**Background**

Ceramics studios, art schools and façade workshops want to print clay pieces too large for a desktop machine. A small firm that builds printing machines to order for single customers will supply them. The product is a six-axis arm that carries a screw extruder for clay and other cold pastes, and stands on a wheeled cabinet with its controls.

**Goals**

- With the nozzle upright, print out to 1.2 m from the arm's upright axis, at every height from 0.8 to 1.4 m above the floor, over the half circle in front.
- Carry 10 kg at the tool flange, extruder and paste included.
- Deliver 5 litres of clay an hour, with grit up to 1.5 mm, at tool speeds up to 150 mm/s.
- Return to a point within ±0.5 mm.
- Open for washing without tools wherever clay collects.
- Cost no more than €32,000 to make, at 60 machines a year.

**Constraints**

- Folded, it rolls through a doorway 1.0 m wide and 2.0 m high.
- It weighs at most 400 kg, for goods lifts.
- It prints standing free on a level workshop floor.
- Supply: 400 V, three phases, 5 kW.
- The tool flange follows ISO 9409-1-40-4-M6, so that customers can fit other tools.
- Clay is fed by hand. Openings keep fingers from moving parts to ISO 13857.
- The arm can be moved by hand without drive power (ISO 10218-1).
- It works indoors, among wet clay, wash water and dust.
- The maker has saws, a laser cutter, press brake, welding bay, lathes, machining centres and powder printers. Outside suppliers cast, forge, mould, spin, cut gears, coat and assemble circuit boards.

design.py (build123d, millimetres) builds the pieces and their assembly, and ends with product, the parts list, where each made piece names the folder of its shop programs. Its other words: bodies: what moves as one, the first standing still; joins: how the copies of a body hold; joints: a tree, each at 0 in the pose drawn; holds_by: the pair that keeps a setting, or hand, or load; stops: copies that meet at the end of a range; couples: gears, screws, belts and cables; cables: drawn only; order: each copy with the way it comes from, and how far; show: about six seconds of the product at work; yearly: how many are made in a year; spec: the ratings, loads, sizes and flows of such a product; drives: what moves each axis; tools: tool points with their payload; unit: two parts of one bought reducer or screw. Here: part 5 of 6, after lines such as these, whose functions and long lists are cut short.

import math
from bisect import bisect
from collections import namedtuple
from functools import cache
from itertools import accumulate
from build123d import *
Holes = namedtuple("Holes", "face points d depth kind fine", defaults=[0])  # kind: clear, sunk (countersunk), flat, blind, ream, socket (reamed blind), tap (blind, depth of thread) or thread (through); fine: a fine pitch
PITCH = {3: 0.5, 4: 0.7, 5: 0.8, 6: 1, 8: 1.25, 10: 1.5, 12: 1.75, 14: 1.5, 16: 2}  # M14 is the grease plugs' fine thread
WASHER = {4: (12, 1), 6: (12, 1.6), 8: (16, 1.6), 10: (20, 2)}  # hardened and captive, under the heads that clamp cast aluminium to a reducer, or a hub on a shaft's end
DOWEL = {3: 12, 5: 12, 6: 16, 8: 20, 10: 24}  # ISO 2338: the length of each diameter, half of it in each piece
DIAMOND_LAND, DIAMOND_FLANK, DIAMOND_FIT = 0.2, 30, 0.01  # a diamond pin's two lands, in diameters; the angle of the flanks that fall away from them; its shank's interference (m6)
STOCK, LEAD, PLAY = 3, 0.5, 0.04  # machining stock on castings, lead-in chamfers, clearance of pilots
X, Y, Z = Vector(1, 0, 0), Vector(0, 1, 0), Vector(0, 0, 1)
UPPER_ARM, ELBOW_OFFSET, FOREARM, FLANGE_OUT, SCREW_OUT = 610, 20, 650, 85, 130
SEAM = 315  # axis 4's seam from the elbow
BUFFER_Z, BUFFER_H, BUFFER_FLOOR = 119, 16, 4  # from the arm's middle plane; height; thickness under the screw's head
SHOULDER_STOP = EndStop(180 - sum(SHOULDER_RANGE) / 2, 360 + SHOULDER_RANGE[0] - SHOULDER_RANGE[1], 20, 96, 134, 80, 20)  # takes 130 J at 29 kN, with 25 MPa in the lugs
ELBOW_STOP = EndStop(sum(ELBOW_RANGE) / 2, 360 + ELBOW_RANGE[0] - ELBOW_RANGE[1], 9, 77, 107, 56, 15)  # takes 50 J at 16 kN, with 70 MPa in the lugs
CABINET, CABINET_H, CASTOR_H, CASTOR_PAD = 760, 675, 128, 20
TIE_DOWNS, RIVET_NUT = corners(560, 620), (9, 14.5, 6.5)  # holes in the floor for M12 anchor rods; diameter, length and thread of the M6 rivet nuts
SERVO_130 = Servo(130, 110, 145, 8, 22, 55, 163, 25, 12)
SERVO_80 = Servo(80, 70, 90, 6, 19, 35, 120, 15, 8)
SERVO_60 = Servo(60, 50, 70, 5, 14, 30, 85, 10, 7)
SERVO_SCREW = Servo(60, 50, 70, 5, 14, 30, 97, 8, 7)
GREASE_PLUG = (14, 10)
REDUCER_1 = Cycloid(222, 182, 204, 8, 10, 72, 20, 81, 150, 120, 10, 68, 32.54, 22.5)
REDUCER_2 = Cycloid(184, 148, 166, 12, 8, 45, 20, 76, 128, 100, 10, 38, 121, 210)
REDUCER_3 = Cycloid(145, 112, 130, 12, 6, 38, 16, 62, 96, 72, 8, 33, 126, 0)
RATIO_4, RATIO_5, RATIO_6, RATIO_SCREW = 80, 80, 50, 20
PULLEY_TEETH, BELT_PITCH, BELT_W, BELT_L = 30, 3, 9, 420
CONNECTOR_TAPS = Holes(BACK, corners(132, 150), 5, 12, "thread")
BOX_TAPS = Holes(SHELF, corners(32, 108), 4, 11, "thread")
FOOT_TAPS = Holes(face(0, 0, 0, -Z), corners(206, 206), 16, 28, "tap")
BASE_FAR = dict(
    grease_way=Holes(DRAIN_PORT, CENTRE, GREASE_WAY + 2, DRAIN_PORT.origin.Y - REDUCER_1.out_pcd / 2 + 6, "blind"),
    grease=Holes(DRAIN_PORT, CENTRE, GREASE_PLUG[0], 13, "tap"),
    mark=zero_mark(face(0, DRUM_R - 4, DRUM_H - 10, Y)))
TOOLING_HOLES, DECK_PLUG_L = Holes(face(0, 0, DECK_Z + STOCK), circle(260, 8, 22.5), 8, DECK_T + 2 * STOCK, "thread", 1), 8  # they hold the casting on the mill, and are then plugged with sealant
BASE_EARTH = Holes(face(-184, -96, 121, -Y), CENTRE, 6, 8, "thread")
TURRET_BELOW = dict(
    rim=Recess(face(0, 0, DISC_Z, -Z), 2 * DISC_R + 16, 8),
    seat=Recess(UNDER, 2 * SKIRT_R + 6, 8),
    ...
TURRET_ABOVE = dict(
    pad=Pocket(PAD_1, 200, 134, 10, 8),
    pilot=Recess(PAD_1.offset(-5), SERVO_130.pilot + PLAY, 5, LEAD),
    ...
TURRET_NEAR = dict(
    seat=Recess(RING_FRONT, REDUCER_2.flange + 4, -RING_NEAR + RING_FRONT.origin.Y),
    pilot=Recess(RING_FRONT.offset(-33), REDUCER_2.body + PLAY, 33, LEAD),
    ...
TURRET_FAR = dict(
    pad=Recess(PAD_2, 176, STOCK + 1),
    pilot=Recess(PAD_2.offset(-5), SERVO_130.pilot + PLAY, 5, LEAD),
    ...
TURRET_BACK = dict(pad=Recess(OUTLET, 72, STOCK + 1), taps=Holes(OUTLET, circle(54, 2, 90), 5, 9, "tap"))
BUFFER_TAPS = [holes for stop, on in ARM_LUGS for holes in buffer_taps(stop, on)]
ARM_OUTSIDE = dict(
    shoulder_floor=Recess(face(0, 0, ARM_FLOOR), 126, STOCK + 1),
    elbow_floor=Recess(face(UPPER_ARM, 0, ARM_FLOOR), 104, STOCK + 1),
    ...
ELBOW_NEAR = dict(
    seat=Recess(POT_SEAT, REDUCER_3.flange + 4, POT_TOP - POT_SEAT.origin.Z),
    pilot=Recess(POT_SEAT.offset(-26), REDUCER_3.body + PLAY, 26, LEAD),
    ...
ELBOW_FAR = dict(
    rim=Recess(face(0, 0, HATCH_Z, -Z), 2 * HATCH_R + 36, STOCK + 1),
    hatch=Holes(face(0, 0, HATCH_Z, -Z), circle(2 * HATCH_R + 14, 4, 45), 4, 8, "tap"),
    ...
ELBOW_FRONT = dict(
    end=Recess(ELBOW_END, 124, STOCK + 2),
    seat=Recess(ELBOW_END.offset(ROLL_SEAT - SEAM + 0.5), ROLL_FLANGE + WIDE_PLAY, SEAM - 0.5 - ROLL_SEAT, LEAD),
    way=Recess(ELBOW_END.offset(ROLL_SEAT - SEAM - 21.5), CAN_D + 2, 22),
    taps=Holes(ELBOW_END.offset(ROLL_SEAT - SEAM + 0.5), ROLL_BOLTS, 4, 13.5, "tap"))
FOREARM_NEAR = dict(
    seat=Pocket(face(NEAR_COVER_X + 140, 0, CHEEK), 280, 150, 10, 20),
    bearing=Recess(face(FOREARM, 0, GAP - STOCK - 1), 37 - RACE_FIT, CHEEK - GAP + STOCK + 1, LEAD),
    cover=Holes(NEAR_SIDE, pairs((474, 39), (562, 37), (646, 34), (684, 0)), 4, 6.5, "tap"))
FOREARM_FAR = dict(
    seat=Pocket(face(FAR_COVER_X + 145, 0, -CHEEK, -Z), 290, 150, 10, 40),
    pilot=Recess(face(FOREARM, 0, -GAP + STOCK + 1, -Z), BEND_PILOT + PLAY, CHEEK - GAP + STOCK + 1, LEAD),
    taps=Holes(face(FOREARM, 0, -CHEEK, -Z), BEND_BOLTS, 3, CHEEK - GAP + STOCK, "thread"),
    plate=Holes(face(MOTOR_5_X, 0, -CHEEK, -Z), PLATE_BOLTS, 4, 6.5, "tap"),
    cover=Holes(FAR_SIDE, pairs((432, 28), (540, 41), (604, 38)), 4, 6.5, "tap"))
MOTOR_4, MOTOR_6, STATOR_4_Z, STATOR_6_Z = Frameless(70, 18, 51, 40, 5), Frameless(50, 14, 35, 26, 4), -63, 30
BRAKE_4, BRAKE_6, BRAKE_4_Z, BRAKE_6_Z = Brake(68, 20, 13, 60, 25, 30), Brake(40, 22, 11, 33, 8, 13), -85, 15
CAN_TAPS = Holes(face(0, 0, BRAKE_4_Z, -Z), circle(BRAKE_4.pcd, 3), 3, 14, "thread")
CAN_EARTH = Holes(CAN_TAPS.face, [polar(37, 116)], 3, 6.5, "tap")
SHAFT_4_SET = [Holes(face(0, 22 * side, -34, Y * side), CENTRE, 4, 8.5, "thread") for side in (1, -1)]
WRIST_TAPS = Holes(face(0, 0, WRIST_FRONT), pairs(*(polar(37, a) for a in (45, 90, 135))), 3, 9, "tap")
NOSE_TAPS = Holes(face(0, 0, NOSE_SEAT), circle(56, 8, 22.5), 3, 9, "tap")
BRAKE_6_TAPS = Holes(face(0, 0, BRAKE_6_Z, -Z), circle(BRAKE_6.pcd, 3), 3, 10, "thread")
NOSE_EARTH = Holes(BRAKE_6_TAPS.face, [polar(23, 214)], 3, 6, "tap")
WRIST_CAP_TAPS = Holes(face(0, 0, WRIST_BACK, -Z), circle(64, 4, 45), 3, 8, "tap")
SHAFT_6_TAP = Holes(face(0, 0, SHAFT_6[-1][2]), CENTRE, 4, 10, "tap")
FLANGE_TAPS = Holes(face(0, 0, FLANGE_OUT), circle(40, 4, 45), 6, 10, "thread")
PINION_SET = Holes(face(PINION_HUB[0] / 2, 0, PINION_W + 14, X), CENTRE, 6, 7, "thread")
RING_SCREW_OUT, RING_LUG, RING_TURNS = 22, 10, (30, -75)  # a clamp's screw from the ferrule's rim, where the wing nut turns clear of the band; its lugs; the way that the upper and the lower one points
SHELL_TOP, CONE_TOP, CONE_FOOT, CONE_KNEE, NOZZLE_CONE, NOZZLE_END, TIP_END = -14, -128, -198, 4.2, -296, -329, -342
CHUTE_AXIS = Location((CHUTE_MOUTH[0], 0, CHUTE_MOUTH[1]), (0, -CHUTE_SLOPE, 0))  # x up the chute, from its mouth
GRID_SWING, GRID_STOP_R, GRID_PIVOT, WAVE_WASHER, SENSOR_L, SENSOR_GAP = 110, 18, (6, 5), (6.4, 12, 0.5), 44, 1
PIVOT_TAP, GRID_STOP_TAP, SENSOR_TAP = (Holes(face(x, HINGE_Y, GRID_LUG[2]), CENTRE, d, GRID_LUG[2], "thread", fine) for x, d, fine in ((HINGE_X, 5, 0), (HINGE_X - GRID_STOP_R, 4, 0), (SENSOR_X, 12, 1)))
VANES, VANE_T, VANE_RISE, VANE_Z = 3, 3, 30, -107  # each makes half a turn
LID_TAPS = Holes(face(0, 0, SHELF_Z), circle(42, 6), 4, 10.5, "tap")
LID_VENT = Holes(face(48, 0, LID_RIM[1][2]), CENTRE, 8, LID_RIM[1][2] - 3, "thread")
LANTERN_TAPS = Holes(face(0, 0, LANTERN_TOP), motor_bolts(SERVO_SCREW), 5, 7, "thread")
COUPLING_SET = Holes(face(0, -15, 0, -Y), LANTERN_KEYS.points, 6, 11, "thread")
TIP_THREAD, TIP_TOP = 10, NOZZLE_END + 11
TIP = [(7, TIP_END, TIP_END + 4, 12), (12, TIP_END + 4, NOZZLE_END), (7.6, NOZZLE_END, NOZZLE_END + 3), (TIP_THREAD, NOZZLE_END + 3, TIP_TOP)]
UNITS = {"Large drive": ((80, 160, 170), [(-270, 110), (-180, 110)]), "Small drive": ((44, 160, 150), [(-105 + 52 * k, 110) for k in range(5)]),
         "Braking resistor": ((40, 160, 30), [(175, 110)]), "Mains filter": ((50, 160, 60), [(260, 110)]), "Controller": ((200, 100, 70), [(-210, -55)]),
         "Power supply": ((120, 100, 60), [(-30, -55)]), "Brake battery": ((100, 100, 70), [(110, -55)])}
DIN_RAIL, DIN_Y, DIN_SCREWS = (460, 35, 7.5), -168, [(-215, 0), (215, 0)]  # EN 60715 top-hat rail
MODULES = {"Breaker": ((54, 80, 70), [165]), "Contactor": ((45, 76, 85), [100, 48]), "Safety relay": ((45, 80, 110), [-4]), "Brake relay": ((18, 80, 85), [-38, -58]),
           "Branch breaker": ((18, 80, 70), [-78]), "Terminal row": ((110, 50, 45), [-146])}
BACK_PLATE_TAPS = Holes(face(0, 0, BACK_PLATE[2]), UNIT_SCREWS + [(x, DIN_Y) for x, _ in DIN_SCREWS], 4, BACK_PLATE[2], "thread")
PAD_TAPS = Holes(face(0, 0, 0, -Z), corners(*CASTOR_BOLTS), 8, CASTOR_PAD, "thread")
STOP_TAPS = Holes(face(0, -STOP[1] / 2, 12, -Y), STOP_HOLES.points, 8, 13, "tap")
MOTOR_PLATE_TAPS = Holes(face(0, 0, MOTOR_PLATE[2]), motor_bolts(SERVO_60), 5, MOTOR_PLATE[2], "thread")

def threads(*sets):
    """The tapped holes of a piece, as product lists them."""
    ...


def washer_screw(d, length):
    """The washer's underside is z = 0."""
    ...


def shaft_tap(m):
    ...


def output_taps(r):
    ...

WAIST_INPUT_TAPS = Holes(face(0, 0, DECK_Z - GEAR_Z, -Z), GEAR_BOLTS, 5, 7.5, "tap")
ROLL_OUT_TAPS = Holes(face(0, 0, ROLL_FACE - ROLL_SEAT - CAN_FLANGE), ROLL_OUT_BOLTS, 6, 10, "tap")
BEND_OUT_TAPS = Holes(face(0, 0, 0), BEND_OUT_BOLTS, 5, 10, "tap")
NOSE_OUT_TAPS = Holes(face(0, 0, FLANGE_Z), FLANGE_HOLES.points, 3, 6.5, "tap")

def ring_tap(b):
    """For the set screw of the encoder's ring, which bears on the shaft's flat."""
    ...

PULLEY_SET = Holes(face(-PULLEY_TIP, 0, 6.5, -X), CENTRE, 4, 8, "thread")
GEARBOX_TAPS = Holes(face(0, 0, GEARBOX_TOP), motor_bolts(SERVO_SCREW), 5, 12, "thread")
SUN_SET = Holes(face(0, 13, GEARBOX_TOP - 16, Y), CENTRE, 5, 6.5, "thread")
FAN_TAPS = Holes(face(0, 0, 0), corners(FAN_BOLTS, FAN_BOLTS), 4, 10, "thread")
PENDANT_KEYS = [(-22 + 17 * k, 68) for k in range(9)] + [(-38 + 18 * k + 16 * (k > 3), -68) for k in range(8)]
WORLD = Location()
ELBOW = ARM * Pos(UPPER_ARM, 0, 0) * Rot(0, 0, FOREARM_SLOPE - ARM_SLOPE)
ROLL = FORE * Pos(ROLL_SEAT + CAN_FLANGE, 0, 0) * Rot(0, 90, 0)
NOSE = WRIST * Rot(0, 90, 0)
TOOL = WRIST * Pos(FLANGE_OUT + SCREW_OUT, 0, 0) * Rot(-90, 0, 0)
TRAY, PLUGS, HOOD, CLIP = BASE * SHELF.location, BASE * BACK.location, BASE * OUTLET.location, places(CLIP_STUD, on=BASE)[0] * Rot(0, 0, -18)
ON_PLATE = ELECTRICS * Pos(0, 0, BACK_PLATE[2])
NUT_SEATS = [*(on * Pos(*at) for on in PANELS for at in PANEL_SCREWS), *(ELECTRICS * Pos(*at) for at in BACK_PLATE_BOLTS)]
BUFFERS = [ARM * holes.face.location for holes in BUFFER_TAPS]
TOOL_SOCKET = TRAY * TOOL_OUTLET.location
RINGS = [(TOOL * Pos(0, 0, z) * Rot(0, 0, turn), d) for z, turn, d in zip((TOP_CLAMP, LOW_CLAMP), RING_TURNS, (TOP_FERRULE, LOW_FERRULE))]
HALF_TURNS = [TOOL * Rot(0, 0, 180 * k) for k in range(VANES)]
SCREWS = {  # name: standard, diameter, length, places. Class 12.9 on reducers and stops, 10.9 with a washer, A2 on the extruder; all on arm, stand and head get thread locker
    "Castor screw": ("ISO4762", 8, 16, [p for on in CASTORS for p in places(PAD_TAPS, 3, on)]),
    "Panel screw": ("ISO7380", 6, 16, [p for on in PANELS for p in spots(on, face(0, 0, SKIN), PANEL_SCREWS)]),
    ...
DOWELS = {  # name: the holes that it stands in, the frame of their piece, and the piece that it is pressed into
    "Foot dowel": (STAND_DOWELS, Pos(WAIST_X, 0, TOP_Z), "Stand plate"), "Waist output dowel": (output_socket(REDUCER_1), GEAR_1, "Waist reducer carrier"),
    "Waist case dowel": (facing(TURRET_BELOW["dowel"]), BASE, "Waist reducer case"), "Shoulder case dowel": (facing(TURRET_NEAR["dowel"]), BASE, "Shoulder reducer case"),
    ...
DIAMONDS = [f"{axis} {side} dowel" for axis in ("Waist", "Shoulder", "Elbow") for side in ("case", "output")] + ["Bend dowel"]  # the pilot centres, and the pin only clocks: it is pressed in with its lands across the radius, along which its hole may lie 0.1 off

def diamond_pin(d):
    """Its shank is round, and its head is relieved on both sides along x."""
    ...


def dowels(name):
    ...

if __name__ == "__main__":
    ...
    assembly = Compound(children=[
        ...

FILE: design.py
        *dowels("Bend dowel"),  # Bend dowel
        *dowels("Flange output dowel"),  # Flange output dowel
        *dowels("Flange dowel"),  # Flange dowel
    ])


# ================================================================ The product
def every(*names):
    """All copies of sets of screws."""
    return [f"{name}-{k + 1}" for name in names for k in range(len(SCREWS[name][3]))]


def copies(name, *numbers):
    return [f"{name}-{k}" for k in numbers or (1,)]


def one(*names):
    return [f"{name}-1" for name in names]


def point(on, *at):
    return [round(v, 3) for v in (on * Pos(*at)).position]


def way(on, direction=Z):
    return [round(v, 6) for v in (on * Pos(Vector(direction))).position - on.position]


def made(name, material, finish, *taps):
    entry = {"folder": name.lower().replace(" ", "_"), "material": material, "finish": finish}
    return {name: entry | ({"threads": threads(*taps)} if taps else {})}


def bought(what, parts, **more):
    """A unit as it is sold; parts: name -> (material, finish, grams, tapped holes or threads ...)."""
    return {name: {"bought": what, "material": material, "finish": finish, "grams": grams, **more} | ({"threads": [t for h in taps for t in (threads(h) if isinstance(h, Holes) else [h])]} if taps else {})
            for name, (material, finish, grams, *taps) in parts.items()}


def thread(d, pitch, z0, z1, male=True):
    return {"male": male, "d": d, "pitch": pitch, "from": [0, 0, z0], "to": [0, 0, z1]}


def servo_unit(name, what, m, grams, brake=True):
    parts = {f"{name} motor case": ("aluminium", BLACK, 0.24 * grams), f"{name} motor stator": ("laminated steel and copper", "copper", 0.38 * grams),
             f"{name} motor rotor": ("steel with magnets", "steel", 0.2 * grams, shaft_tap(m)), f"{name} motor bearing": ("bearing steel", "steel", 0.01 * grams),
             f"{name} motor encoder": ("aluminium", BLACK, 0.03 * grams)}
    return bought(f"AC servo motor {m.side}, {what}", parts | ({f"{name} motor brake": ("steel and copper", "zinc steel", 0.13 * grams)} if brake else {}))


def cycloid_unit(name, what, r, grams, *taps):
    return bought(f"cycloidal reducer {what}, {r.ratio} to 1, with main bearings and seals", {
        f"{name} reducer case": ("hardened steel", "blackened steel", 0.4 * grams), f"{name} reducer carrier": ("hardened steel", "steel", 0.5 * grams, output_taps(r)),
        f"{name} reducer bearing": ("bearing steel", "steel", 0.02 * grams), f"{name} reducer input": ("hardened steel", "steel", 0.06 * grams, *taps),
        f"{name} reducer O-ring": ("rubber NBR", RUBBER, r.body / 100)})


def wave_unit(name, what, grams, taps):
    """grams: of case, output and wave generator."""
    return bought(f"strain wave reducer {what}, with crossed roller bearing", {
        f"{name} reducer case": ("steel", "blackened steel", grams[0]), f"{name} reducer output": ("steel", "steel", grams[1], taps), f"{name} wave generator": ("steel", "steel", grams[2])})


def built_drive(name, m, b, motor, grams, holding, brake_grams):
    return (bought(f"stator of the frameless servo motor {m.od} x {m.stack}, {motor}", {f"{name} stator": ("laminated silicon steel", "steel", 0.42 * grams), f"{name} winding": ("copper, potted", "copper", 0.14 * grams)})
            | bought(f"rotor of the frameless servo motor {m.od} x {m.stack}, bore {m.bore}", {f"{name} rotor": ("steel ring with neodymium magnets", "nickel", 0.3 * grams)})
            | bought(f"spring-applied brake {holding} N m, 24 V 7 W, with steel flange, its disc sliding on a hexagon hub of bore {b.bore}",
                     {f"{name} brake": ("steel", "zinc steel", 0.8 * brake_grams), f"{name} brake disc": ("steel with linings", "black", 0.1 * brake_grams), f"{name} brake hub": ("steel", "steel", 0.1 * brake_grams)})
            | bought(f"absolute magnetic encoder reader, 19 bit, battery-less multi-turn, bore {b.bore}", {f"{name} encoder": ("plastic", "green plastic", 0.1 * brake_grams)})
            | bought(f"magnetic code ring on a hub for a set screw, bore {b.bore}", {f"{name} encoder ring": ("steel", "steel", 0.08 * brake_grams, ring_tap(b))}))


def screw_set(name, standard, d, length):
    if standard != "ISO10644":
        return {name: {"bought": f"{standard} {'' if standard == 'TAPPING' else 'M'}{d}x{length}"}}
    return bought(f"socket head screw with captive washer, ISO 10644 M{d}x{length}, class 10.9",
                  {name: ("steel", "blackened steel", round(0.0075 * washer_screw(d, length).volume, 1), thread(d, PITCH[d], 0, WASHER[d][1] - length))})


def dowel_set(name, d):
    if name not in DIAMONDS:
        return {name: {"bought": f"ISO2338 {d}x{DOWEL[d]}"}}
    return bought(f"diamond locating pin {d} x {DOWEL[d]}, hardened and ground, shank m6, head {d - PLAY:g} with lands of {DIAMOND_LAND * d:g}",
                  {name: ("hardened steel", "steel", round(0.00785 * diamond_pin(d).volume, 1))})


def bearing(name, size):
    return {f"{name} {side}": {"bought": f"BEARING {size}"} for side in ("inner", "outer")}


def motor_parts(name, brake=True):
    return one(*(f"{name} motor {part}" for part in ("case", "stator", "encoder", "brake")[:3 + brake])) + copies(f"{name} motor bearing", 1, 2)


def whole_motor(name, brake=True):
    return motor_parts(name, brake) + one(f"{name} motor rotor")


def case_parts(name):
    return one(f"{name} reducer case", f"{name} reducer O-ring") + copies(f"{name} reducer bearing", 1, 2)


def whole_cycloid(name):
    return case_parts(name) + one(f"{name} reducer carrier", f"{name} reducer input")


def whole_wave(name):
    return one(f"{name} reducer case", f"{name} reducer output", f"{name} wave generator")


def put(what, direction=None, travel=60, then=None):
    """A step of the order; then: a second move, out into the open."""
    step = {"put": what if isinstance(what, list) else [what] if what[0] == "@" else one(what)}
    if then is not None:
        return step | {"path": [list(Vector(direction) * travel), list(then)]}
    return step | ({"from": list(direction), "travel": travel} if direction is not None else {})


def drive_in(name, *numbers, travel=None, then=None):
    """The step that drives a set of screws, or those of it that are numbered."""
    _, _, length, where = SCREWS[name]
    return put(copies(name, *numbers) if numbers else every(name), way(where[numbers[0] - 1 if numbers else 0]), travel or length + 4, then)


def group(name, *steps):
    return {"group": name, "steps": list(steps)}


def earthed(k, direction):
    """The steps that shoot an earth stud on, and run its nut down."""
    return [put(copies(name, k), direction, 18) for name in ("Earth stud", "Earth nut")]


def rear_end(name, direction):
    """The steps that put earth terminal, brake and encoder on the back of a motor can."""
    return [put(f"{name} earth terminal", direction, 10), drive_in(f"{name} earth screw"), put(one(f"{name} brake", f"{name} brake disc", f"{name} brake hub"), direction, 45),
            put(f"{name} encoder ring", direction, 20), drive_in(f"{name} ring set screw", travel=20), put(f"{name} encoder", direction, 25), drive_in(f"{name} brake screw")]


def clamped(name, k):
    """The steps that close a sanitary clamp: its first half comes from the far side, and is turned to its place on the ferrules."""
    on, d = RINGS[k - 1]
    return [put(copies(name, 1), FAR, d / 2 + 15) | {"turn": {"at": point(on, 0, 0, 0), "axis": way(on), "angle": -RING_TURNS[k - 1]}},
            put(copies(name, 2), way(on, -Y), d / 2 + 15), drive_in("Clamp ring screw", k), put(copies("Clamp ring nut", k), way(on, Y), 20)]


def pin(name):
    """The step that presses a set of dowels in."""
    holes, on, _ = DOWELS[name]
    return put(copies(name, *range(1, len(holes.points) + 1)), way(on, holes.face.z_dir), DOWEL[holes.d])


def hinge(name, on, moves, frame, direction=Z, span=None, **after):
    """after: how the folded arm opens before this joint has its whole range."""
    return {"name": name, "type": "hinge", "on": on, "moves": moves, "at": point(frame, 0, 0, 0), "axis": way(frame, direction)} | ({"range": span} if span else {}) | ({"after": after} if after else {})


WHITE, BLACK, CREAM, STAINLESS, RUBBER = "#e9e8de paint", "#17171a paint", "#d2cec2 paint", "stainless steel", "black rubber"
S235, A356, AISI304, AL6061, PA12 = "mild steel S235", "aluminium A356", "stainless steel 304", "aluminium 6061-T6", "PA12"  # A356 is solution treated and aged to T6 before it is machined
PIECES = {}
for entry in (
        made("Floor", S235, CREAM), made("Post", S235, CREAM), made("Rail", S235, CREAM), made("Top plate", S235, "#e4e5e8 paint"), made("Castor pad", S235, CREAM, PAD_TAPS),
        made("Side panel", S235, CREAM), made("End panel", S235, CREAM), made("Console panel", S235, CREAM), made("Console", S235, CREAM), made("Console cheek", S235, CREAM),
        made("Console rib", S235, CREAM), made("Back plate", "galvanised steel DX51D", "zinc steel", BACK_PLATE_TAPS), made("Stand plate", S235, "#e4e5e8 paint"),
        made("Base", "cast iron", BLACK, FOOT_TAPS, TOOLING_HOLES, CONNECTOR_TAPS, BOX_TAPS, BASE_EARTH, *BASE_FAR.values()), made("Waist stop", S235, WHITE, STOP_TAPS), made("Connector plate", S235, BLACK),
        made("Box tray", PA12, "#38383a plastic"), made("Box lid", PA12, "#38383a plastic"), made("Brake board", "FR4", "green plastic"),
        made("Centre gear", "alloy steel 42CrMo4", "steel"), made("Waist pinion", "case-hardening steel 16MnCr5", "steel", PINION_SET),
        made("Turret", "ductile iron", WHITE, *(f for side in (TURRET_BELOW, TURRET_ABOVE, TURRET_NEAR, TURRET_FAR, TURRET_BACK) for f in side.values())),
        made("Harness hood", PA12, "black plastic"), made("Upper arm", A356, WHITE, *ARM_OUTSIDE.values(), *BUFFER_TAPS), made("Shoulder cap", PA12, WHITE), made("Elbow cap", PA12, WHITE),
        made("Conduit clamp", PA12, "black plastic"), made("Elbow housing", A356, WHITE, *ELBOW_NEAR.values(), *ELBOW_FAR.values(), *ELBOW_FRONT.values()), made("Motor hatch", PA12, WHITE),
        made("Roll motor can", AL6061, "aluminium", CAN_TAPS, CAN_EARTH), made("Roll shaft", "steel C45", "blackened steel", *SHAFT_4_SET),
        made("Forearm", A356, WHITE, *FOREARM_NEAR.values(), *FOREARM_FAR.values()), made("Cable cover", PA12, WHITE), made("Belt cover", PA12, WHITE),
        made("Motor plate", S235, "zinc steel", MOTOR_PLATE_TAPS), made("Wrist body", AL6061, WHITE, WRIST_TAPS, WRIST_CAP_TAPS), made("Wrist cap", PA12, WHITE),
        made("Flange motor can", AL6061, WHITE, NOSE_TAPS, BRAKE_6_TAPS, NOSE_EARTH), made("Clamp bracket", PA12, "#38383a plastic"),
        made("Trunnion", "steel C45", "blackened steel"), made("Flange shaft", "steel C45", "blackened steel", SHAFT_6_TAP), made("Tool flange", "steel C45", "nickel", FLANGE_TAPS),
        made("Centring ring", AISI304, STAINLESS), made("Bracket face", AISI304, STAINLESS), made("Bracket shelf", AISI304, STAINLESS), made("Gusset", AISI304, STAINLESS),
        made("Hopper lid", AL6061, "aluminium", LID_TAPS, LID_VENT), made("Bearing spacer", AL6061, "aluminium"), made("Feed screw", AISI304, STAINLESS), made("Lantern", AL6061, "aluminium", LANTERN_TAPS),
        made("Coupling", "steel C45", "blackened steel", COUPLING_SET), made("Hopper ferrule", AISI304, STAINLESS), made("Hopper shell", AISI304, STAINLESS), made("Hopper cone", AISI304, STAINLESS),
        made("Chute", AISI304, STAINLESS), made("Chute rim", AISI304, STAINLESS), made("Chute grid", AISI304, STAINLESS), made("Barrel", AISI304, STAINLESS),
        made("Nozzle body", AISI304, STAINLESS), made("Nozzle tip", AISI304, STAINLESS), made("Scraper", AISI304, STAINLESS), made("Vane", AISI304, STAINLESS),
        made("Grid lug", AISI304, STAINLESS, PIVOT_TAP, GRID_STOP_TAP, SENSOR_TAP),
        servo_unit("Waist", "1.5 kW, 4.8 N m, 3000 rpm, 400 V, with 24 V brake and battery-less absolute encoder", SERVO_130, 7200),
        servo_unit("Shoulder", "2 kW, 6.4 N m, 3000 rpm, 400 V, with 24 V brake and battery-less absolute encoder", SERVO_130, 7800),
        servo_unit("Elbow", "750 W, 2.4 N m, 3000 rpm (5000 at most), 230 V, with 24 V brake and battery-less absolute encoder", SERVO_80, 2900),
        servo_unit("Bend", "200 W, 0.64 N m, 3000 rpm, 230 V, with 24 V brake and battery-less absolute encoder", SERVO_60, 1200),
        servo_unit("Extruder", "400 W, 1.27 N m, 3000 rpm, 230 V, with encoder", SERVO_SCREW, 1200, brake=False),
        cycloid_unit("Waist", "size 50, hollow, 490 N m", REDUCER_1, 14600, WAIST_INPUT_TAPS), cycloid_unit("Shoulder", "size 60, 600 N m", REDUCER_2, 8900),
        cycloid_unit("Elbow", "size 25, 245 N m", REDUCER_3, 4200),
        wave_unit("Roll", f"size 25, hollow shaft, {RATIO_4} to 1, 63 N m, tilting 258 N m", (1230, 520, 320), ROLL_OUT_TAPS),
        wave_unit("Bend", f"size 25, flat, keyed input shaft, {RATIO_5} to 1, 42 N m", (480, 440, 280), BEND_OUT_TAPS),
        wave_unit("Flange", f"size 17, flat, {RATIO_6} to 1, 12 N m", (220, 154, 66), NOSE_OUT_TAPS),
        built_drive("Roll", MOTOR_4, BRAKE_4, "400 W, 1.25 N m, 3000 rpm, 230 V", 385, 2, 320), built_drive("Flange", MOTOR_6, BRAKE_6, "130 W, 0.42 N m, 3000 rpm, 230 V", 160, 0.5, 150),
        bearing("Roll bearing", "6805"), bearing("Wrist bearing", "6805"), bearing("Flange bearing", "6800"), bearing("Screw bearing", "6902"),
        bought("thrust ball bearing 51202, 15 x 32 x 12", {
            "Thrust bearing washer": ("bearing steel 100Cr6", "steel", 17.5), "Thrust bearing balls": ("bearing steel 100Cr6", "steel", 11.5), "Thrust bearing seat": ("bearing steel 100Cr6", "steel", 17)}),
        bought(f"planetary gearbox 60, {RATIO_SCREW} to 1, 40 N m", {
            "Gearbox flange": ("aluminium", BLACK, 220), "Gearbox ring": ("steel", "brass", 220), "Gearbox head": ("aluminium", BLACK, 280, GEARBOX_TAPS),
            "Gearbox carrier": ("steel", "steel", 260), "Gearbox sun": ("steel", "steel", 90, SUN_SET)}),
        *(bought(f"radial shaft seal {size}, NBR", {name: ("rubber NBR", RUBBER, grams)}) for name, size, grams in (
            ("Waist seal", "48 x 62 x 8", 16), ("Shoulder seal", "35 x 47 x 7", 10), ("Elbow seal", "30 x 42 x 7", 9), ("Screw seal", "20 x 35 x 7", 7))),
        bought("bore circlip DIN 472 37 x 1.5, groove 39 x 1.6", {"Roll circlip": ("spring steel", "blackened steel", 4.2)}, flexible=True),
        bought("bore circlip DIN 472 19 x 1, groove 20 x 1.1", {"Flange circlip": ("spring steel", "blackened steel", 0.8)}, flexible=True),
        bought("aluminium round spacer M4 x 10, plain, outside 8", {"Plate spacer": ("aluminium", "aluminium", 0.97)}),
        *(bought(f"buffer block {stop.outer - stop.inner} x {BUFFER_H} x {stop.buffer}, solid polyurethane 55 Shore D, counterbored for M5", {name: ("polyurethane", "#e9e8de plastic", grams)})
          for name, stop, grams in (("Shoulder buffer", SHOULDER_STOP, 13), ("Elbow buffer", ELBOW_STOP, 7.5))),
        bought("self-adhesive buffer pad 10 x 10 x 3", {"Stop pad": ("polyurethane", "#e9e8de plastic", 0.4)}),
        bought("keyed in-line hybrid connector, 12 poles, 250 V 16 A in the motor's, on a self-adhesive base", {"Drive plug": ("PA6", "black plastic", 9)}),
        bought(f"timing pulley HTD 3M, {PULLEY_TEETH} teeth, bore 14", {"Pulley": ("aluminium", "aluminium", 16, PULLEY_SET)}),
        bought(f"timing belt HTD 3M, {BELT_W} wide, {BELT_L} long", {"Belt": ("rubber CR", RUBBER, 10)}),
        bought("lifting eye bolt DIN 580 M10", {"Lifting eye": ("forged steel", "zinc steel", 110, thread(10, 1.5, 0, -17))}),
        bought("P-clip 45, steel band 16 wide, M6", {"Conduit clip": ("steel", "zinc steel", 32)}),
        bought("snap-on end sleeve for corrugated conduit NW 36", {"Conduit sleeve": ("TPE", "black plastic", 7)}),
        bought("cable grommet 30, bore 24", {"Elbow grommet": ("rubber NBR", RUBBER, 4)}), bought("cable grommet 38, bore 33", {"Turret grommet": ("rubber NBR", RUBBER, 4)}),
        bought("rubber blanking plug 13.5", {"Floor plug": ("rubber EPDM", RUBBER, 2.2)}),
        bought("rubber blanking plug 62", {"Throat plug": ("rubber EPDM", "#e9e8de plastic", 16)}), bought("sealing cap 13 x 4, NBR", {"Flange reducer cap": ("rubber NBR", RUBBER, 0.5)}),
        bought("taper screw plug DIN906 M14x1.5, steel, hexagon socket 7", {"Grease plug": ("steel", "zinc steel", 9.4, thread(GREASE_PLUG[0], 1.5, 0, -GREASE_PLUG[1]))}),
        bought("taper screw plug DIN906 M8x1, steel, hexagon socket 4", {"Deck plug": ("steel", "zinc steel", 2.4, thread(TOOLING_HOLES.d, TOOLING_HOLES.fine, 0, -DECK_PLUG_L))}),
        bought("parallel key DIN6885 A 5 x 5 x 20", {"Screw key": ("steel C45", "steel", 3.7)}),
        bought("blind rivet nut M6, knurled, small countersunk head, sheet 0.5-3, steel", {"Rivet nut": ("steel", "zinc steel", 3.4, thread(6, 1, RIVET_NUT[2] - RIVET_NUT[1], -RIVET_NUT[1], False))}),
        bought("earthing weld stud M6 x 15, flange 14", {"Earth stud": ("steel", "copper", 4.6, thread(6, 1, 1.5, 15))}),
        *(bought(f"crimp ring terminal {size}, angled, for the earth of the {name.lower()}", {f"{name} earth terminal": ("copper, tinned", "tin", grams)}) for name, size, grams in (
            ("Base", "M6, 2.5 mm2", 1.1), ("Turret", "M6, 2.5 mm2", 1.1), ("Roll", "M3, 0.5 mm2", 0.5), ("Flange", "M3, 0.5 mm2", 0.5))),
        bought("hexagon weld nut DIN 929 M12", {"Stand nut": ("steel", "steel", 15, thread(12, 1.75, 0, 10, False))}),
        bought("wing nut M5, German form, span 26, stainless", {"Clamp ring nut": (AISI304, STAINLESS, 5, thread(5, 0.8, 0, 6.5, False))}),
        bought("swivel castor with total lock, 100 x 32 polyurethane, plate 100 x 85, 200 kg", {
            "Castor fork": ("steel", "zinc steel", 720), "Castor wheel": ("polyurethane on nylon", "dark grey plastic", 260)}),
        bought("touch panel 5 inch with keys, 24 V 5 W, snap-in", {"Screen bezel": ("ABS", "#55565a plastic", 380), "Screen keys": ("PET", "#4d6482 plastic", 15), "Screen glass": ("glass", "#6b6c6e plastic", 25)}),
        bought("push button 22, red, one break contact", {"Off button": ("zinc", "chrome", 45, thread(22, 1, 0, -12)), "Off button cap": ("PC", "red plastic", 2)}),
        bought("push button 22, green, one make contact", {"On button": ("zinc", "chrome", 45, thread(22, 1, 0, -12)), "On button cap": ("PC", "#14663f plastic", 2)}),
        bought("emergency stop button 22, two break contacts", {"Emergency stop": ("PA6", "yellow plastic", 50, thread(22, 1, 0, -12)), "Emergency stop head": ("PA6", "red plastic", 15)}),
        bought("mains isolator switch, three poles, 400 V 25 A", {"Isolator": ("PA6", "red plastic", 140, thread(22, 1, 0, -12))}),
        bought("step switch 22, off and six positions, one pole, 24 V 2 A", {"Release selector": ("PA6", "black plastic", 45, thread(22, 1, 0, -12))}),
        bought("push button 22, white, spring return, one make and one break contact, 24 V 4 A", {"Release button": ("zinc", "chrome", 45, thread(22, 1, 0, -12)), "Release button cap": ("PC", "white plastic", 2)}),
        bought("panel nut M22 x 1", dict.fromkeys(("Switch nut", "Data socket nut", "Guard socket nut", "Extruder socket nut"), ("zinc", "zinc steel", 8, thread(22, 1, 0, 5, False)))),
        bought("cable gland M32 x 1.5", {"Motor cable gland": ("PA6", "black plastic", 20, thread(32, 1.5, 0, -9))}),
        bought("gland lock nut M32 x 1.5", {"Motor cable gland nut": ("PA6", "black plastic", 3, thread(32, 1.5, 0, 5, False))}),
        bought("circular socket M22, 8 poles, for the guard's switches", {"Guard socket": ("zinc", "nickel", 50, thread(22, 1, 0, -12))}),
        bought("cable gland M20 x 1.5", {"Gland": ("PA6", "black plastic", 12, thread(20, 1.5, 0, -9))}), bought("gland lock nut M20 x 1.5", {"Gland nut": ("PA6", "black plastic", 2, thread(20, 1.5, 0, 4, False))}),
        bought("fan 120 x 25, 24 V 4 W", {"Fan": ("PBT", "black plastic", 160, FAN_TAPS)}),
        *(bought(what, {name: ("aluminium and plastics", finish, grams)}) for name, what, finish, grams in (
            ("Large drive", "servo drive 400 V, 2 kW, 6 A (18 A peak), with safe torque off and 24 V logic", "dark grey plastic", 2200),
            ("Small drive", "servo drive 230 V, 750 W, 5.5 A (17 A peak), with safe torque off and 24 V logic", "dark grey plastic", 1000),
            ("Braking resistor", "braking resistor 50 ohm 300 W", "aluminium", 500), ("Mains filter", "mains filter, three phases and neutral, 400 V 16 A", "aluminium", 900),
            ("Controller", "robot controller, seven axes, EtherCAT, 24 V 30 W", "black plastic", 1200), ("Power supply", "power supply 230 V to 24 V 10 A, two outputs", "aluminium", 900),
            ("Brake relay", "relay with force-guided make and break contacts, 24 V 8 A, coil 24 V", "yellow plastic", 110),
            ("Brake battery", "buffer battery module 24 V 1.3 Ah, sealed lead, with charger and 4 A fuse", "dark grey plastic", 1700),
            ("Mounting rail", "top-hat rail EN 60715, 35 x 7.5", "zinc steel", 150), ("Breaker", "circuit breaker, three poles, C16", "white plastic", 350),
            ("Contactor", "contactor, three poles, 18 A, coil 24 V", "light grey plastic", 400), ("Safety relay", "configurable safety relay, 20 inputs, 8 outputs with delay, 24 V", "yellow plastic", 240),
            ("Branch breaker", "residual current circuit breaker with overload, one pole and neutral, C6, 30 mA", "white plastic", 130),
            ("Terminal row", "row of rail terminals with earth terminals, 4 mm2", "grey plastic", 250))),
        bought("teach pendant 7 inch, 24 V 8 W, with emergency stop, key switch and enabling switch", {
            "Pendant": ("PC-ABS", "#1b1b1d plastic", 1050), "Pendant bumper": ("TPE", "#e07818 plastic", 130), "Pendant screen": ("glass", "#25262c plastic", 50), "Pendant key": ("PC", "white plastic", 0.5),
            "Pendant stop collar": ("PA6", "yellow plastic", 8), "Pendant stop head": ("PA6", "red plastic", 12), "Pendant key switch": ("zinc", "chrome", 14)}),
        bought("in-line circular connector, 17 poles", {"Pendant plug": ("PA6", "black plastic", 90)}), bought("mains plug IEC 60309, five poles, 400 V 16 A", {"Mains plug": ("PA6", "red plastic", 220)}),
        bought("strap for cables, 4 wide", {"Cable tie": ("PA6", "black plastic", 0.4)}), bought("strap for cable coils, 4 wide", {"Coil tie": ("PA6", "white plastic", 0.7)}),
        bought("strap for cable coils, 4 wide, black", {"Black coil tie": ("PA6", "black plastic", 0.7)}),
        bought("circular power socket M40, 37 poles, 500 V, 20 A in the motors' poles", {"Power socket": ("zinc", "grey paint", 150, thread(40, 1.5, 0, -12), thread(38, 1.5, 20, 4))}),
        bought("panel nut M40 x 1.5", {"Power socket nut": ("brass", "nickel", 30, thread(40, 1.5, 0, 6, False))}),
        bought("angled power plug, keyed, 37 poles, 500 V, 20 A in the motors' poles", {"Power plug": ("zinc", "#8f8a82 paint", 380, thread(38, 1.5, 6, 20, False))}),
        bought("circular data socket M22", {"Data socket": ("zinc", "nickel", 50, thread(22, 1, 0, -12), thread(20, 1, 20, 4))}),
        bought("angled data plug, keyed", {"Data plug": ("PA6", "black plastic", 60, thread(20, 1, 6, 20, False))}),
        bought("circular hybrid connector M22 with its plug, 16 poles, 230 V 10 A in the motor's", {"Extruder socket": ("PA6", "black plastic", 36, thread(22, 1, 0, -9))}),
        bought("keyed in-line connector, 12 poles", {"Encoder lead plug": ("PA6", "#8d9290 plastic", 24)}),  # each in-line connector is drawn mated, as one piece
        bought("in-line motor connector, 4 poles", {"Motor lead plug": ("PA6", "#e2d2b4 plastic", 10)}),
        bought("sintered breather M8", {"Vent": ("stainless steel 304", STAINLESS, 18, thread(8, 1.25, 0, -8))}),
        bought("sanitary clamp gasket DIN 32676 for ferrule 130, with beads", {"Hopper gasket": ("silicone", "white plastic", 12)}),
        bought("sanitary clamp gasket DIN 32676 for ferrule 64, with beads", {"Nozzle gasket": ("silicone", "white plastic", 4.5)}),
        bought("shoulder screw 6 x 5, M5, stainless", {"Grid pivot": (AISI304, STAINLESS, 4.6, thread(PIVOT_TAP.d, PITCH[PIVOT_TAP.d], 0, -6))}),
        bought("wave spring washer DIN137 B 6.4 x 12 x 0.5, for M6", {"Grid wave washer": ("stainless spring steel 301", STAINLESS, 0.3)}, flexible=True),
        bought("inductive safety sensor M12 x 1, PL d, two outputs, 24 V, with its plug", {"Grid sensor": (AISI304, STAINLESS, 30, thread(SENSOR_TAP.d, SENSOR_TAP.fine, 0, 8 - SENSOR_L))}),
        bought("lock nut M12 x 1, stainless", {"Grid sensor nut": (AISI304, STAINLESS, 4.3, thread(SENSOR_TAP.d, SENSOR_TAP.fine, 0, 4, False))}),
        bought("sanitary clamp DIN 32676 for ferrule 130", {"Hopper clamp": (AISI304, STAINLESS, 180)}), bought("sanitary clamp DIN 32676 for ferrule 64", {"Nozzle clamp": (AISI304, STAINLESS, 95)}),
        {name: {"bought": "ISO4032 M6"} for name in ("Earth nut", "Base earth nut")}, *(dowel_set(name, holes.d) for name, (holes, *_) in DOWELS.items()),
        *(screw_set(name, *size) for name, (*size, _) in SCREWS.items())):
    PIECES |= entry
PIECES["Nozzle body"]["threads"] = [thread(TIP_THREAD, PITCH[TIP_THREAD], NOZZLE_END, TIP_TOP, False)]
PIECES["Nozzle tip"]["threads"] = [thread(TIP_THREAD, PITCH[TIP_THREAD], TIP[-1][1], TIP_TOP)]

HOPPER = one("Hopper ferrule", "Hopper shell", "Hopper cone", "Chute", "Chute rim", "Barrel", "Grid lug", "Grid pivot", "Grid wave washer", "Grid stop screw", "Grid sensor", "Grid sensor nut")
FOUR = (1, 2, 3, 4)
BODIES = {
    "frame": one("Floor"),
    "turret": one("Turret", "Waist seal", "Lifting eye", "Harness hood", "Turret grommet", "Conduit clip", "Conduit sleeve", "Turret earth terminal", "Shoulder seal", "Waist case dowel", "Shoulder case dowel") + copies("Grease plug", 1, 5)
    + case_parts("Waist") + case_parts("Shoulder") + motor_parts("Waist") + motor_parts("Shoulder")
    + every("Waist case screw", "Waist motor screw", "Hood screw", "Turret screw", "Turret earth screw", "Clip screw", "Shoulder case screw", "Shoulder motor screw"),
    "centre gear": one("Centre gear", "Waist reducer input") + every("Centre gear screw"),
    "waist rotor": one("Waist motor rotor", "Waist pinion", "Pinion set screw"),
    "shoulder rotor": one("Shoulder motor rotor", "Shoulder reducer input", "Shoulder input screw"),
    "upper arm": one("Upper arm", "Shoulder reducer carrier", "Elbow reducer carrier", "Shoulder cap", "Elbow cap") + copies("Conduit clamp", 1, 2, 4, 5) + copies("Grease plug", 2, 3)
    + one("Shoulder output dowel", "Elbow output dowel") + copies("Shoulder buffer", 1, 2) + copies("Elbow buffer", 1, 2)
    + every("Shoulder output screw", "Elbow output screw", "Buffer screw", "Cap screw", "Arm clamp screw"),
    "elbow": one("Elbow housing", "Elbow seal", "Motor hatch", "Elbow grommet", "Roll reducer case", "Roll motor can", "Roll stator", "Roll bearing outer", "Roll brake", "Roll encoder")
    + one("Roll circlip", "Roll earth terminal", "Elbow case dowel", "Clamp bracket") + copies("Grease plug", 6) + copies("Drive plug", 1, 2)
    + copies("Roll winding", 1, 2) + copies("Conduit clamp", 3, 6) + copies("Conduit sleeve", 2) + case_parts("Elbow") + motor_parts("Elbow")
    + every("Elbow clamp screw", "Clamp bracket screw", "Tie screw", "Elbow case screw", "Elbow motor screw", "Hatch screw", "Roll case screw", "Roll brake screw", "Roll earth screw"),
    "elbow rotor": one("Elbow motor rotor", "Elbow reducer input", "Elbow input screw"),
    "roll rotor": one("Roll shaft", "Roll rotor", "Roll wave generator", "Roll bearing inner", "Roll brake disc", "Roll brake hub", "Roll encoder ring") + every("Roll shaft set screw", "Roll ring set screw"),
    "forearm": one("Forearm", "Roll reducer output", "Cable cover", "Belt cover", "Throat plug", "Motor plate", "Belt", "Bend reducer case", "Wrist bearing outer", "Encoder lead plug", "Motor lead plug", "Cable tie")
    + one("Roll dowel") + copies("Plate spacer", *FOUR) + copies("Drive plug", 3, 4) + motor_parts("Bend")
    + every("Roll output screw", "Bend case screw", "Bend motor screw", "Motor plate screw", "Cable cover screw", "Belt cover screw"),
    "bend rotor": one("Bend motor rotor", "Pulley", "Pulley set screw"),
    "bend input": ["Bend wave generator-1", "Pulley-2", "Pulley set screw-2"],
    "wrist": one("Wrist body", "Bend reducer output", "Trunnion", "Wrist bearing inner", "Wrist cap", "Flange stator", "Flange bearing outer", "Flange brake", "Flange encoder", "Flange reducer case")
    + one("Flange motor can", "Flange circlip", "Flange earth terminal", "Bend dowel") + copies("Flange winding", 1, 2)
    + every("Bend output screw", "Flange can screw", "Flange case screw", "Flange brake screw", "Flange earth screw", "Wrist cap screw"),
    "flange rotor": one("Flange shaft", "Flange rotor", "Flange wave generator", "Flange bearing inner", "Flange brake disc", "Flange brake hub", "Flange encoder ring")
    + every("Flange ring set screw", "Flange shaft screw"),
    "head": one("Tool flange", "Flange reducer output", "Flange dowel", "Centring ring", "Bracket face", "Bracket shelf", "Hopper lid", "Bearing spacer", "Vent", "Thrust bearing seat", "Lantern", "Gearbox flange",
                "Gearbox ring", "Gearbox head", "Flange output dowel", "Flange reducer cap", "Screw seal", "Hopper gasket", "Nozzle gasket", "Nozzle body", "Nozzle tip") + HOPPER + motor_parts("Extruder", False)
    + [c for name in ("Gusset", "Screw bearing outer", "Hopper clamp", "Nozzle clamp", "Clamp ring nut") for c in copies(name, 1, 2)]
    + every("Flange screw", "Bracket screw", "Lantern screw", "Gearbox screw", "Extruder motor screw", "Clamp ring screw"),
    "feed screw": one("Feed screw", "Screw key", "Coupling", "Gearbox carrier", "Thrust bearing washer", "Thrust bearing balls") + copies("Screw bearing inner", 1, 2) + every("Coupling set screw")
    + copies("Scraper", 1, 2) + copies("Vane", *range(1, VANES + 1)),
    "grid": one("Chute grid"),
    "extruder rotor": one("Extruder motor rotor", "Gearbox sun", "Sun set screw")}

NUT_HOLDERS = [*(c for k in range(4) for c in [f"Post-{k + 1}", f"Post-{(k - 1) % 4 + 1}"] * 3 + [f"Rail-{k + 1}"]), *copies("Rail", 11, 12, 11, 12)]
EARTHED = ["Side panel-1", "End panel-1", "Side panel-2", "Console panel-1", "Floor-1", "Back plate-1"]  # bare metal at each stud: masked from the powder, or ground free of zinc
# MIG welds on the cabinet, TIG on the stainless pieces; retaining compound on stators, magnet rings and the centring ring.
# Liquid gasket seals the grease in at the output faces of reducers 1 to 3 and under motor 1, and water out under the base; it is no join, and is left out
JOINS = [
    *([c, "Floor-1", "weld"] for c in copies("Post", *FOUR) + copies("Castor pad", *FOUR)),
    *([c, "Floor-1", "press"] for c in copies("Floor plug", *FOUR)),
    *([f"Rail-{k + 1}", f"Post-{(k - side) % 4 + 1}", "weld"] for k in range(8) for side in (0, 1)),
    *([f"Rail-{k}", f"Rail-{side}", "weld"] for k in (9, 10) for side in (6, 8)), *([f"Rail-{k}", f"Post-{side}", "weld"] for k in (11, 12) for side in (2, 3)),
    *(["Top plate-1", c, "weld"] for c in copies("Rail", *range(5, 11))),
    *([c, on, "weld"] for c in copies("Console cheek", 1, 2) + one("Console rib") for on in one("Console", "Console panel")), ["Console-1", "Console panel-1", "weld"],
    *([f"Rivet nut-{k + 1}", on, "crimp"] for k, on in enumerate(NUT_HOLDERS)),  # each is upset behind the tube's wall
    *([f"Earth stud-{k + 1}", on, "weld"] for k, on in enumerate(EARTHED)), *([c, "Top plate-1", "weld"] for c in copies("Stand nut", *FOUR)),
    *([f"{name}-{k + 1}", f"{seat}-1", "press"] for name, (holes, _, seat) in DOWELS.items() for k in range(len(holes.points))),
    *([c, "Waist stop-1", "glue"] for c in copies("Stop pad", 1, 2)),
    *([c, on, "glue"] for c, on in zip(copies("Drive plug", *FOUR), one("Elbow motor encoder", "Elbow motor encoder", "Bend motor encoder", "Forearm"))),
    ["Screen bezel-1", "Console-1", "snap"], *([c, "Screen bezel-1", "glue"] for c in one("Screen keys", "Screen glass")),
    *([c, "Mounting rail-1", "snap"] for c in one("Breaker", "Safety relay", "Branch breaker", "Terminal row") + copies("Contactor", 1, 2) + copies("Brake relay", 1, 2)),
    ["Pendant-1", "Top plate-1", "rests"], ["Pendant plug-1", "Top plate-1", "rests"],
    *([*one(a, b), "press"] for a, b in (
        ("Waist seal", "Turret"), ("Shoulder seal", "Turret"), ("Elbow seal", "Elbow housing"), ("Turret grommet", "Turret"), ("Elbow grommet", "Elbow housing"), ("Throat plug", "Forearm"),
        ("Roll bearing outer", "Roll motor can"), ("Roll bearing inner", "Roll shaft"), ("Wrist bearing outer", "Forearm"), ("Wrist bearing inner", "Trunnion"), ("Trunnion", "Wrist body"),
        ("Flange bearing outer", "Flange motor can"), ("Flange bearing inner", "Flange shaft"), ("Flange reducer cap", "Flange reducer output"),
        ("Screw seal", "Hopper lid"), ("Thrust bearing washer", "Feed screw"), ("Screw key", "Feed screw"))),
    *([f"Screw bearing {side}-{k}", seat, "press"] for side, seat in (("outer", "Hopper lid-1"), ("inner", "Feed screw-1")) for k in (1, 2)),

    *([*one(a, b), "glue"] for a, b in (
        ("Roll stator", "Roll motor can"), ("Roll rotor", "Roll shaft"), ("Flange stator", "Flange motor can"), ("Flange rotor", "Flange shaft"), ("Centring ring", "Bracket face"))),
    ["Bracket shelf-1", "Bracket face-1", "weld"], *([c, on, "weld"] for c in copies("Gusset", 1, 2) for on in one("Bracket face", "Bracket shelf")),
    *([*one(a, b), "weld"] for a, b in (("Hopper ferrule", "Hopper shell"), ("Hopper cone", "Hopper shell"), ("Barrel", "Hopper cone"), ("Chute", "Hopper shell"), ("Chute rim", "Chute"),
                                        ("Grid lug", "Chute rim"))),
    *([c, scraper, "weld"] for scraper in copies("Scraper", 1, 2) for c in one("Feed screw") + copies("Vane", *range(1, VANES + 1))),  # then the screw is trued between its centres
    *([c, on, "clamp"] for name, held in (("Hopper clamp", ("Hopper lid", "Hopper ferrule")), ("Nozzle clamp", ("Barrel", "Nozzle body"))) for c in copies(name, 1, 2) for on in one(*held))]

NEAR, FAR, AHEAD, BEHIND = -Y, Y, way(ROLL), way(ROLL, -Z)
OUT, IN, ABOVE, BELOW = way(NOSE), way(NOSE, -Z), way(TOOL), way(TOOL, -Z)
ORDER = [
    put("Floor"), put(["Earth stud-5"], Z, 14), put(copies("Castor pad", *FOUR), -Z, 20), put(copies("Post", *FOUR), Z, 20), *(put(copies("Rail", k, k + 2), Z, 700) for k in (1, 2)), put(copies("Rail", 11, 12), Y),
    *(put(copies("Rail", k, k + 2), Z) for k in (5, 6)), put(copies("Rail", 9, 10), Z),
    group("top", put("Top plate"), put(copies("Stand nut", *FOUR), -Z, 15)), put("@top", Z, 20),
    *(put(copies("Rivet nut", *range(k + 1, min(k + 7, len(NUT_SEATS)) + 1)), way(NUT_SEATS[k]), 18) for k in range(0, len(NUT_SEATS), 7)),
    *(put([f"Castor {part}-{k}" for part in ("fork", "wheel")], -Z, 20) for k in FOUR), drive_in("Castor screw", travel=CASTOR_H + 16),
    put(copies("Floor plug", *FOUR), -Z, 12),
    group("electrics", put("Back plate"), *earthed(6, NEAR), put([f"{name}-{k + 1}" for name, (_, where) in UNITS.items() for k in range(len(where))], NEAR, 20), drive_in("Unit screw"),
          put("Mounting rail", NEAR, 20), drive_in("Rail screw"), put([f"{name}-{k + 1}" for name, (_, where) in MODULES.items() for k in range(len(where))], NEAR, 20)),
    put("@electrics", NEAR, 760), drive_in("Back plate screw"), put(["Gland-3"], -Z, 20), put(["Gland nut-3"], Z, 60, NEAR * 150), put(["Earth nut-5"], Z, 60, NEAR * 620),
    group("waist gearing", put(whole_cycloid("Waist")), pin("Waist case dowel"), pin("Waist output dowel"), put("Centre gear", Z, 45), drive_in("Centre gear screw")),
    group("stand", put("Stand plate"), pin("Foot dowel")),
    group("base", put("Base"), put(copies("Deck plug", *range(1, len(TOOLING_HOLES.points) + 1)), Z, 12),
          drive_in("Base earth screw"), put("Base earth nut", FAR, 20), put("Base earth terminal", FAR, 20), put(["Base earth nut-2"], FAR, 20)),
    group("waist", put("Turret"), put("Waist seal", -Z), put("@waist gearing", -Z, 80), drive_in("Waist case screw"), put("@base", -Z, 120), drive_in("Deck screw"),
          put("@stand", -Z, 20), drive_in("Foot screw")),
    put("@waist", Z, 30), drive_in("Stand bolt"),
    group("waist stop", put("Waist stop"), put("Stop pad", NEAR, 5), put(["Stop pad-2"], FAR, 5)), put("@waist stop", Z, 40), drive_in("Stop screw"),
    group("connectors", put("Connector plate"), put(one("Power socket", "Data socket"), way(PLUGS), 25), put(one("Power socket nut", "Data socket nut"), way(PLUGS, -Z), 25)),
    put("@connectors", way(PLUGS), 30), drive_in("Connector plate screw"), put(one("Power plug", "Data plug"), way(PLUGS), 20),
    put("Box tray", way(TRAY, -X), 80), drive_in("Tray screw"), put("Brake board", way(TRAY), 20), drive_in("Board screw"),
    group("box lid", put("Box lid"), put("Extruder socket", way(TOOL_SOCKET), 15), put("Extruder socket nut", way(TOOL_SOCKET, -Z), 30, Vector(way(TRAY)) * -50)),
    put("@box lid", Z, 30), drive_in("Box lid screw"),
    group("waist motor", put(whole_motor("Waist")), put("Waist pinion", -Z), drive_in("Pinion set screw")), put("@waist motor", Z, 70), drive_in("Waist motor screw"),
    put(copies("Grease plug", 1, 4, 5), FAR, 14), put("Lifting eye", Z, 22), put("Turret grommet", -X, 14), put("Harness hood", -X, 10), drive_in("Hood screw"),
    group("conduit end", put("Conduit sleeve"), put("Conduit clip", way(CLIP, X), 20)), put("@conduit end", NEAR, 20), drive_in("Clip screw"), drive_in("Turret screw"),
    put("Turret earth terminal", NEAR, 10), drive_in("Turret earth screw"),
    group("shoulder reducer", put(whole_cycloid("Shoulder")), pin("Shoulder case dowel"), pin("Shoulder output dowel")),
    put("Shoulder seal", FAR, 90), put("@shoulder reducer", NEAR, 90), drive_in("Shoulder case screw"),
    put(whole_motor("Shoulder"), FAR, 120), drive_in("Shoulder motor screw"), drive_in("Shoulder input screw"),
    group("upper arm", put("Upper arm"), *(put([c], way(at), 10) for c, at in zip(copies("Shoulder buffer", 1, 2) + copies("Elbow buffer", 1, 2), BUFFERS)), *(drive_in("Buffer screw", k, travel=32) for k in FOUR)),
    put("@upper arm", NEAR, 20), drive_in("Shoulder output screw"),
    # each magnet ring is bonded on its shaft, against the shoulder, and then goes into its stator in a guide sleeve
    group("roll rotor", put("Roll shaft"), put("Roll rotor", BEHIND, 75), put(whole_wave("Roll"), AHEAD, 100), drive_in("Roll shaft set screw", 1), drive_in("Roll shaft set screw", 2)),
    group("roll drive", put("Roll motor can"), put(one("Roll bearing inner", "Roll bearing outer"), AHEAD, 90), put("Roll circlip", AHEAD, 80), put(one("Roll stator") + copies("Roll winding", 1, 2), AHEAD, 75),
          put("@roll rotor", AHEAD, 130), *rear_end("Roll", BEHIND)),
    group("elbow reducer", put(whole_cycloid("Elbow")), pin("Elbow case dowel"), pin("Elbow output dowel")),
    group("elbow", put("Elbow housing"), put("Elbow seal", FAR, 135), put(["Grease plug-6"], FAR, 135), put("@elbow reducer", NEAR, 70), drive_in("Elbow case screw"),
          put(whole_motor("Elbow"), FAR, 160), drive_in("Elbow motor screw"), drive_in("Elbow input screw"),
          put("@roll drive", AHEAD, 165), drive_in("Roll case screw"), put("Elbow grommet", NEAR, 15), put(["Conduit clamp-3"], NEAR, 20), put(["Conduit sleeve-2"], NEAR, 50),
          put(["Conduit clamp-6"], NEAR, 30), drive_in("Elbow clamp screw"), put("Clamp bracket", way(ELBOW, Y), 25), drive_in("Clamp bracket screw"), drive_in("Tie screw")),
    put("@elbow", FAR, 25), drive_in("Elbow output screw"), put(copies("Grease plug", 2, 3), NEAR, 14), put(copies("Drive plug", 1, 2), FAR, 20), put("Motor hatch", FAR, 30), drive_in("Hatch screw"),
    put(one("Shoulder cap", "Elbow cap"), NEAR, 80), drive_in("Cap screw"), put(copies("Conduit clamp", 1, 2), NEAR, 20), put(copies("Conduit clamp", 4, 5), NEAR, 20), drive_in("Arm clamp screw"),
    group("forearm", put("Forearm"), pin("Roll dowel")), put("@forearm", AHEAD, 15), drive_in("Roll output screw", travel=FOREARM - SEAM + 60), put("Throat plug", AHEAD, 140),
    group("wrist", put("Wrist body"), put("Wrist cap", IN, 10), drive_in("Wrist cap screw")), put("@wrist", AHEAD, 100),
    group("bend reducer", put(whole_wave("Bend")), pin("Bend dowel")), put("@bend reducer", FAR, 25), drive_in("Bend case screw"), drive_in("Bend output screw"), put("Trunnion", NEAR, 25),
    put(one("Wrist bearing inner", "Wrist bearing outer"), NEAR, 15),
    group("flange rotor", put("Flange shaft"), put("Flange rotor", IN, 65)), group("tool flange", put("Tool flange"), pin("Flange output dowel"), pin("Flange dowel")),
    group("flange drive", put("Flange motor can"), put(one("Flange bearing inner", "Flange bearing outer"), OUT, 70), put("Flange circlip", OUT, 65), put(one("Flange stator") + copies("Flange winding", 1, 2), OUT),
          put("@flange rotor", OUT, 100), put(whole_wave("Flange"), OUT, 35), drive_in("Flange case screw"),
          drive_in("Flange shaft screw", travel=35), put("Flange reducer cap", OUT, 8), *rear_end("Flange", IN),
          put("@tool flange", OUT, 12), drive_in("Flange screw")),
    put("@flange drive", OUT, 70), drive_in("Flange can screw"),
    group("bend motor", put("Motor plate"), put(whole_motor("Bend"), NEAR, 40), drive_in("Bend motor screw")),
    put(copies("Plate spacer", *FOUR), FAR, 15), put("@bend motor", FAR, 130), drive_in("Motor plate screw"), put(copies("Drive plug", 3, 4), NEAR, 20),
    put(copies("Pulley", 1, 2), FAR, 20), drive_in("Pulley set screw"), {"put": one("Belt"), "in_place": "wound"},
    put("Belt cover", FAR, 50), drive_in("Belt cover screw"), put("Cable cover", NEAR, 20), drive_in("Cable cover screw"),
    group("bracket", put("Bracket face"), put("Bracket shelf", ABOVE, 10), put(copies("Gusset", 1, 2), OUT, 20), put("Centring ring", IN, 12)), put("@bracket", OUT, 15), drive_in("Bracket screw"),
    group("stirrer", put("Feed screw"), *(put(copies("Scraper", k + 1), way(on, X), 40) for k, on in enumerate(HALF_TURNS[:2])), *(put(copies("Vane", k + 1), way(on, Y), 30) for k, on in enumerate(HALF_TURNS))),
    group("screw and lid", put("Hopper lid"), put(one("Screw bearing inner", "Screw bearing outer"), ABOVE, 35),
          put(one("Thrust bearing washer", "Thrust bearing balls", "Thrust bearing seat"), BELOW, 25), put("Screw seal", BELOW, 10), put("@stirrer", BELOW, 85),
          put("Bearing spacer", ABOVE, 55), put(["Screw bearing inner-2", "Screw bearing outer-2"], ABOVE, 45), put("Vent", ABOVE, 12)),
    put("@screw and lid", BELOW, 40), put("Screw key", way(TOOL, X), 8), put("Lantern", ABOVE, 30), drive_in("Lantern screw"), put("Coupling", ABOVE, 55),
    put(one(*(f"Gearbox {part}" for part in ("flange", "ring", "head", "carrier", "sun"))), ABOVE, 30),
    drive_in("Gearbox screw", 1, 2, travel=35, then=FAR * 30), drive_in("Gearbox screw", 3, 4, travel=35, then=NEAR * 30), drive_in("Coupling set screw"),
    put(whole_motor("Extruder", False), ABOVE, 35), drive_in("Extruder motor screw"), drive_in("Sun set screw", travel=26),
    group("hopper", put("Hopper shell"), put("Hopper ferrule", ABOVE, 10), put("Hopper cone", BELOW, 10), put("Barrel", BELOW, 10), put("Chute", way(TOOL * CHUTE_AXIS, X), 60), put("Chute rim", ABOVE, 10),
          put("Grid lug", FAR, 10), drive_in("Grid stop screw"), put("Chute grid", ABOVE, 10), put("Grid wave washer", ABOVE, 5), put("Grid pivot", ABOVE, 15),
          group("sensor", put("Grid sensor"), put("Grid sensor nut", ABOVE, 12)), put("@sensor", BELOW, 8)),
    put("Hopper gasket", BELOW, 330), put("@hopper", BELOW, 330), *clamped("Hopper clamp", 1),
    group("nozzle", put("Nozzle body"), put("Nozzle tip", BELOW, 15)), put("Nozzle gasket", BELOW, 50),
    put("@nozzle", BELOW, 65), *clamped("Nozzle clamp", 2),
    put(one("Encoder lead plug", "Motor lead plug"), NEAR, 20), {"put": one("Cable tie"), "in_place": "tied"},
    group("console", put("Console"), put(["Console cheek-1"], Y, 10), put(["Console cheek-2"], -Y, 10), put("Console rib", X, 10), put("Console panel", X, 10), *earthed(4, X),
          put(one("Screen bezel", "Screen keys", "Screen glass"), Z, 40), put(one("Off button", "Off button cap"), Z, 40), put(one("On button", "On button cap"), Z, 40),
          put(one("Emergency stop", "Emergency stop head"), Z, 40), put("Motor cable gland", Z, 15),
          put(copies("Switch nut", 1, 2, 3) + one("Motor cable gland nut"), -Z, 36, X * 120),
          put("Release selector", -X, 40), put(one("Release button", "Release button cap"), -X, 40), put(copies("Switch nut", 5, 6), X, 40)),
    put("@console", -X, 20),
    group("end panel", put("End panel"), put("Fan", -X, 10), drive_in("Fan screw"), *earthed(2, -X),
          put(one("Isolator", "Guard socket") + copies("Gland", 1, 2), X, 45), put(copies("Switch nut", 4) + one("Guard socket nut") + copies("Gland nut", 1, 2), -X, 45)),
    group("near panel", put("Side panel"), *earthed(1, FAR)), group("far panel", put(["Side panel-2"]), *earthed(3, NEAR)),
    put("@end panel", X), put("@near panel", NEAR, 20), put("@far panel", FAR, 20), *(drive_in("Panel screw", *range(7 * k + 1, 7 * k + 8)) for k in range(4)),
    put(one("Pendant", "Pendant bumper", "Pendant screen", "Pendant stop collar", "Pendant stop head", "Pendant key switch") + copies("Pendant key", *range(1, len(PENDANT_KEYS) + 1)), NEAR, 320),
    put(one("Pendant plug", "Mains plug"), Z, 20), {"put": one("Coil tie", "Black coil tie"), "in_place": "tied"}]


# ================================================================ Cables
def leg(on, frame, *points):
    """A stretch of a cable's route, on one body."""
    return [(on, (frame * Pos(*p)).position) for p in points]


def headings(route):
    ahead = [(b - a).normalized() for (_, a), (_, b) in zip(route, route[1:])]
    return [ahead[0], *((a + b).normalized() for a, b in zip(ahead, ahead[1:])), ahead[-1]]


def lane(route, r, angle):
    """The route, so far off its middle: cables in one bundle lie side by side."""
    ways = headings(route)
    side, out = Plane((0, 0, 0), z_dir=ways[0]).x_dir.rotate(Axis((0, 0, 0), ways[0]), angle), []
    for (on, p), w in zip(route, ways):
        side = (side - w * side.dot(w)).normalized()
        out.append((on, p + side * r))
    return out


def cable(d, route, finish=RUBBER):
    return {"d": d, "finish": finish, "through": [[on, [round(v, 1) for v in p], [round(v, 3) for v in w]] for (on, p), w in zip(route, headings(route))]}


def fixed(*points):
    return leg("frame", WORLD, *points)


def terminal(name, k=0, x=0, row=-1):
    """The place on the back plate of a unit's upper (1) or lower (-1) terminals."""
    if name in MODULES:
        (_, h, d), where = MODULES[name]
        return where[k] + x, DIN_Y + row * (h / 2 - 2), d - 18
    (_, h, d), where = UNITS[name]
    return where[k][0] + x, where[k][1] + row * h / 4, d


def down_to(x, y, z, level=215):
    """The last stretch of a wire, from the loom in front of the units down onto a terminal."""
    return leg("frame", ON_PLATE, (x, y, max(level - 35, z + 20)), (x, y, z + 8), (x, y, z))
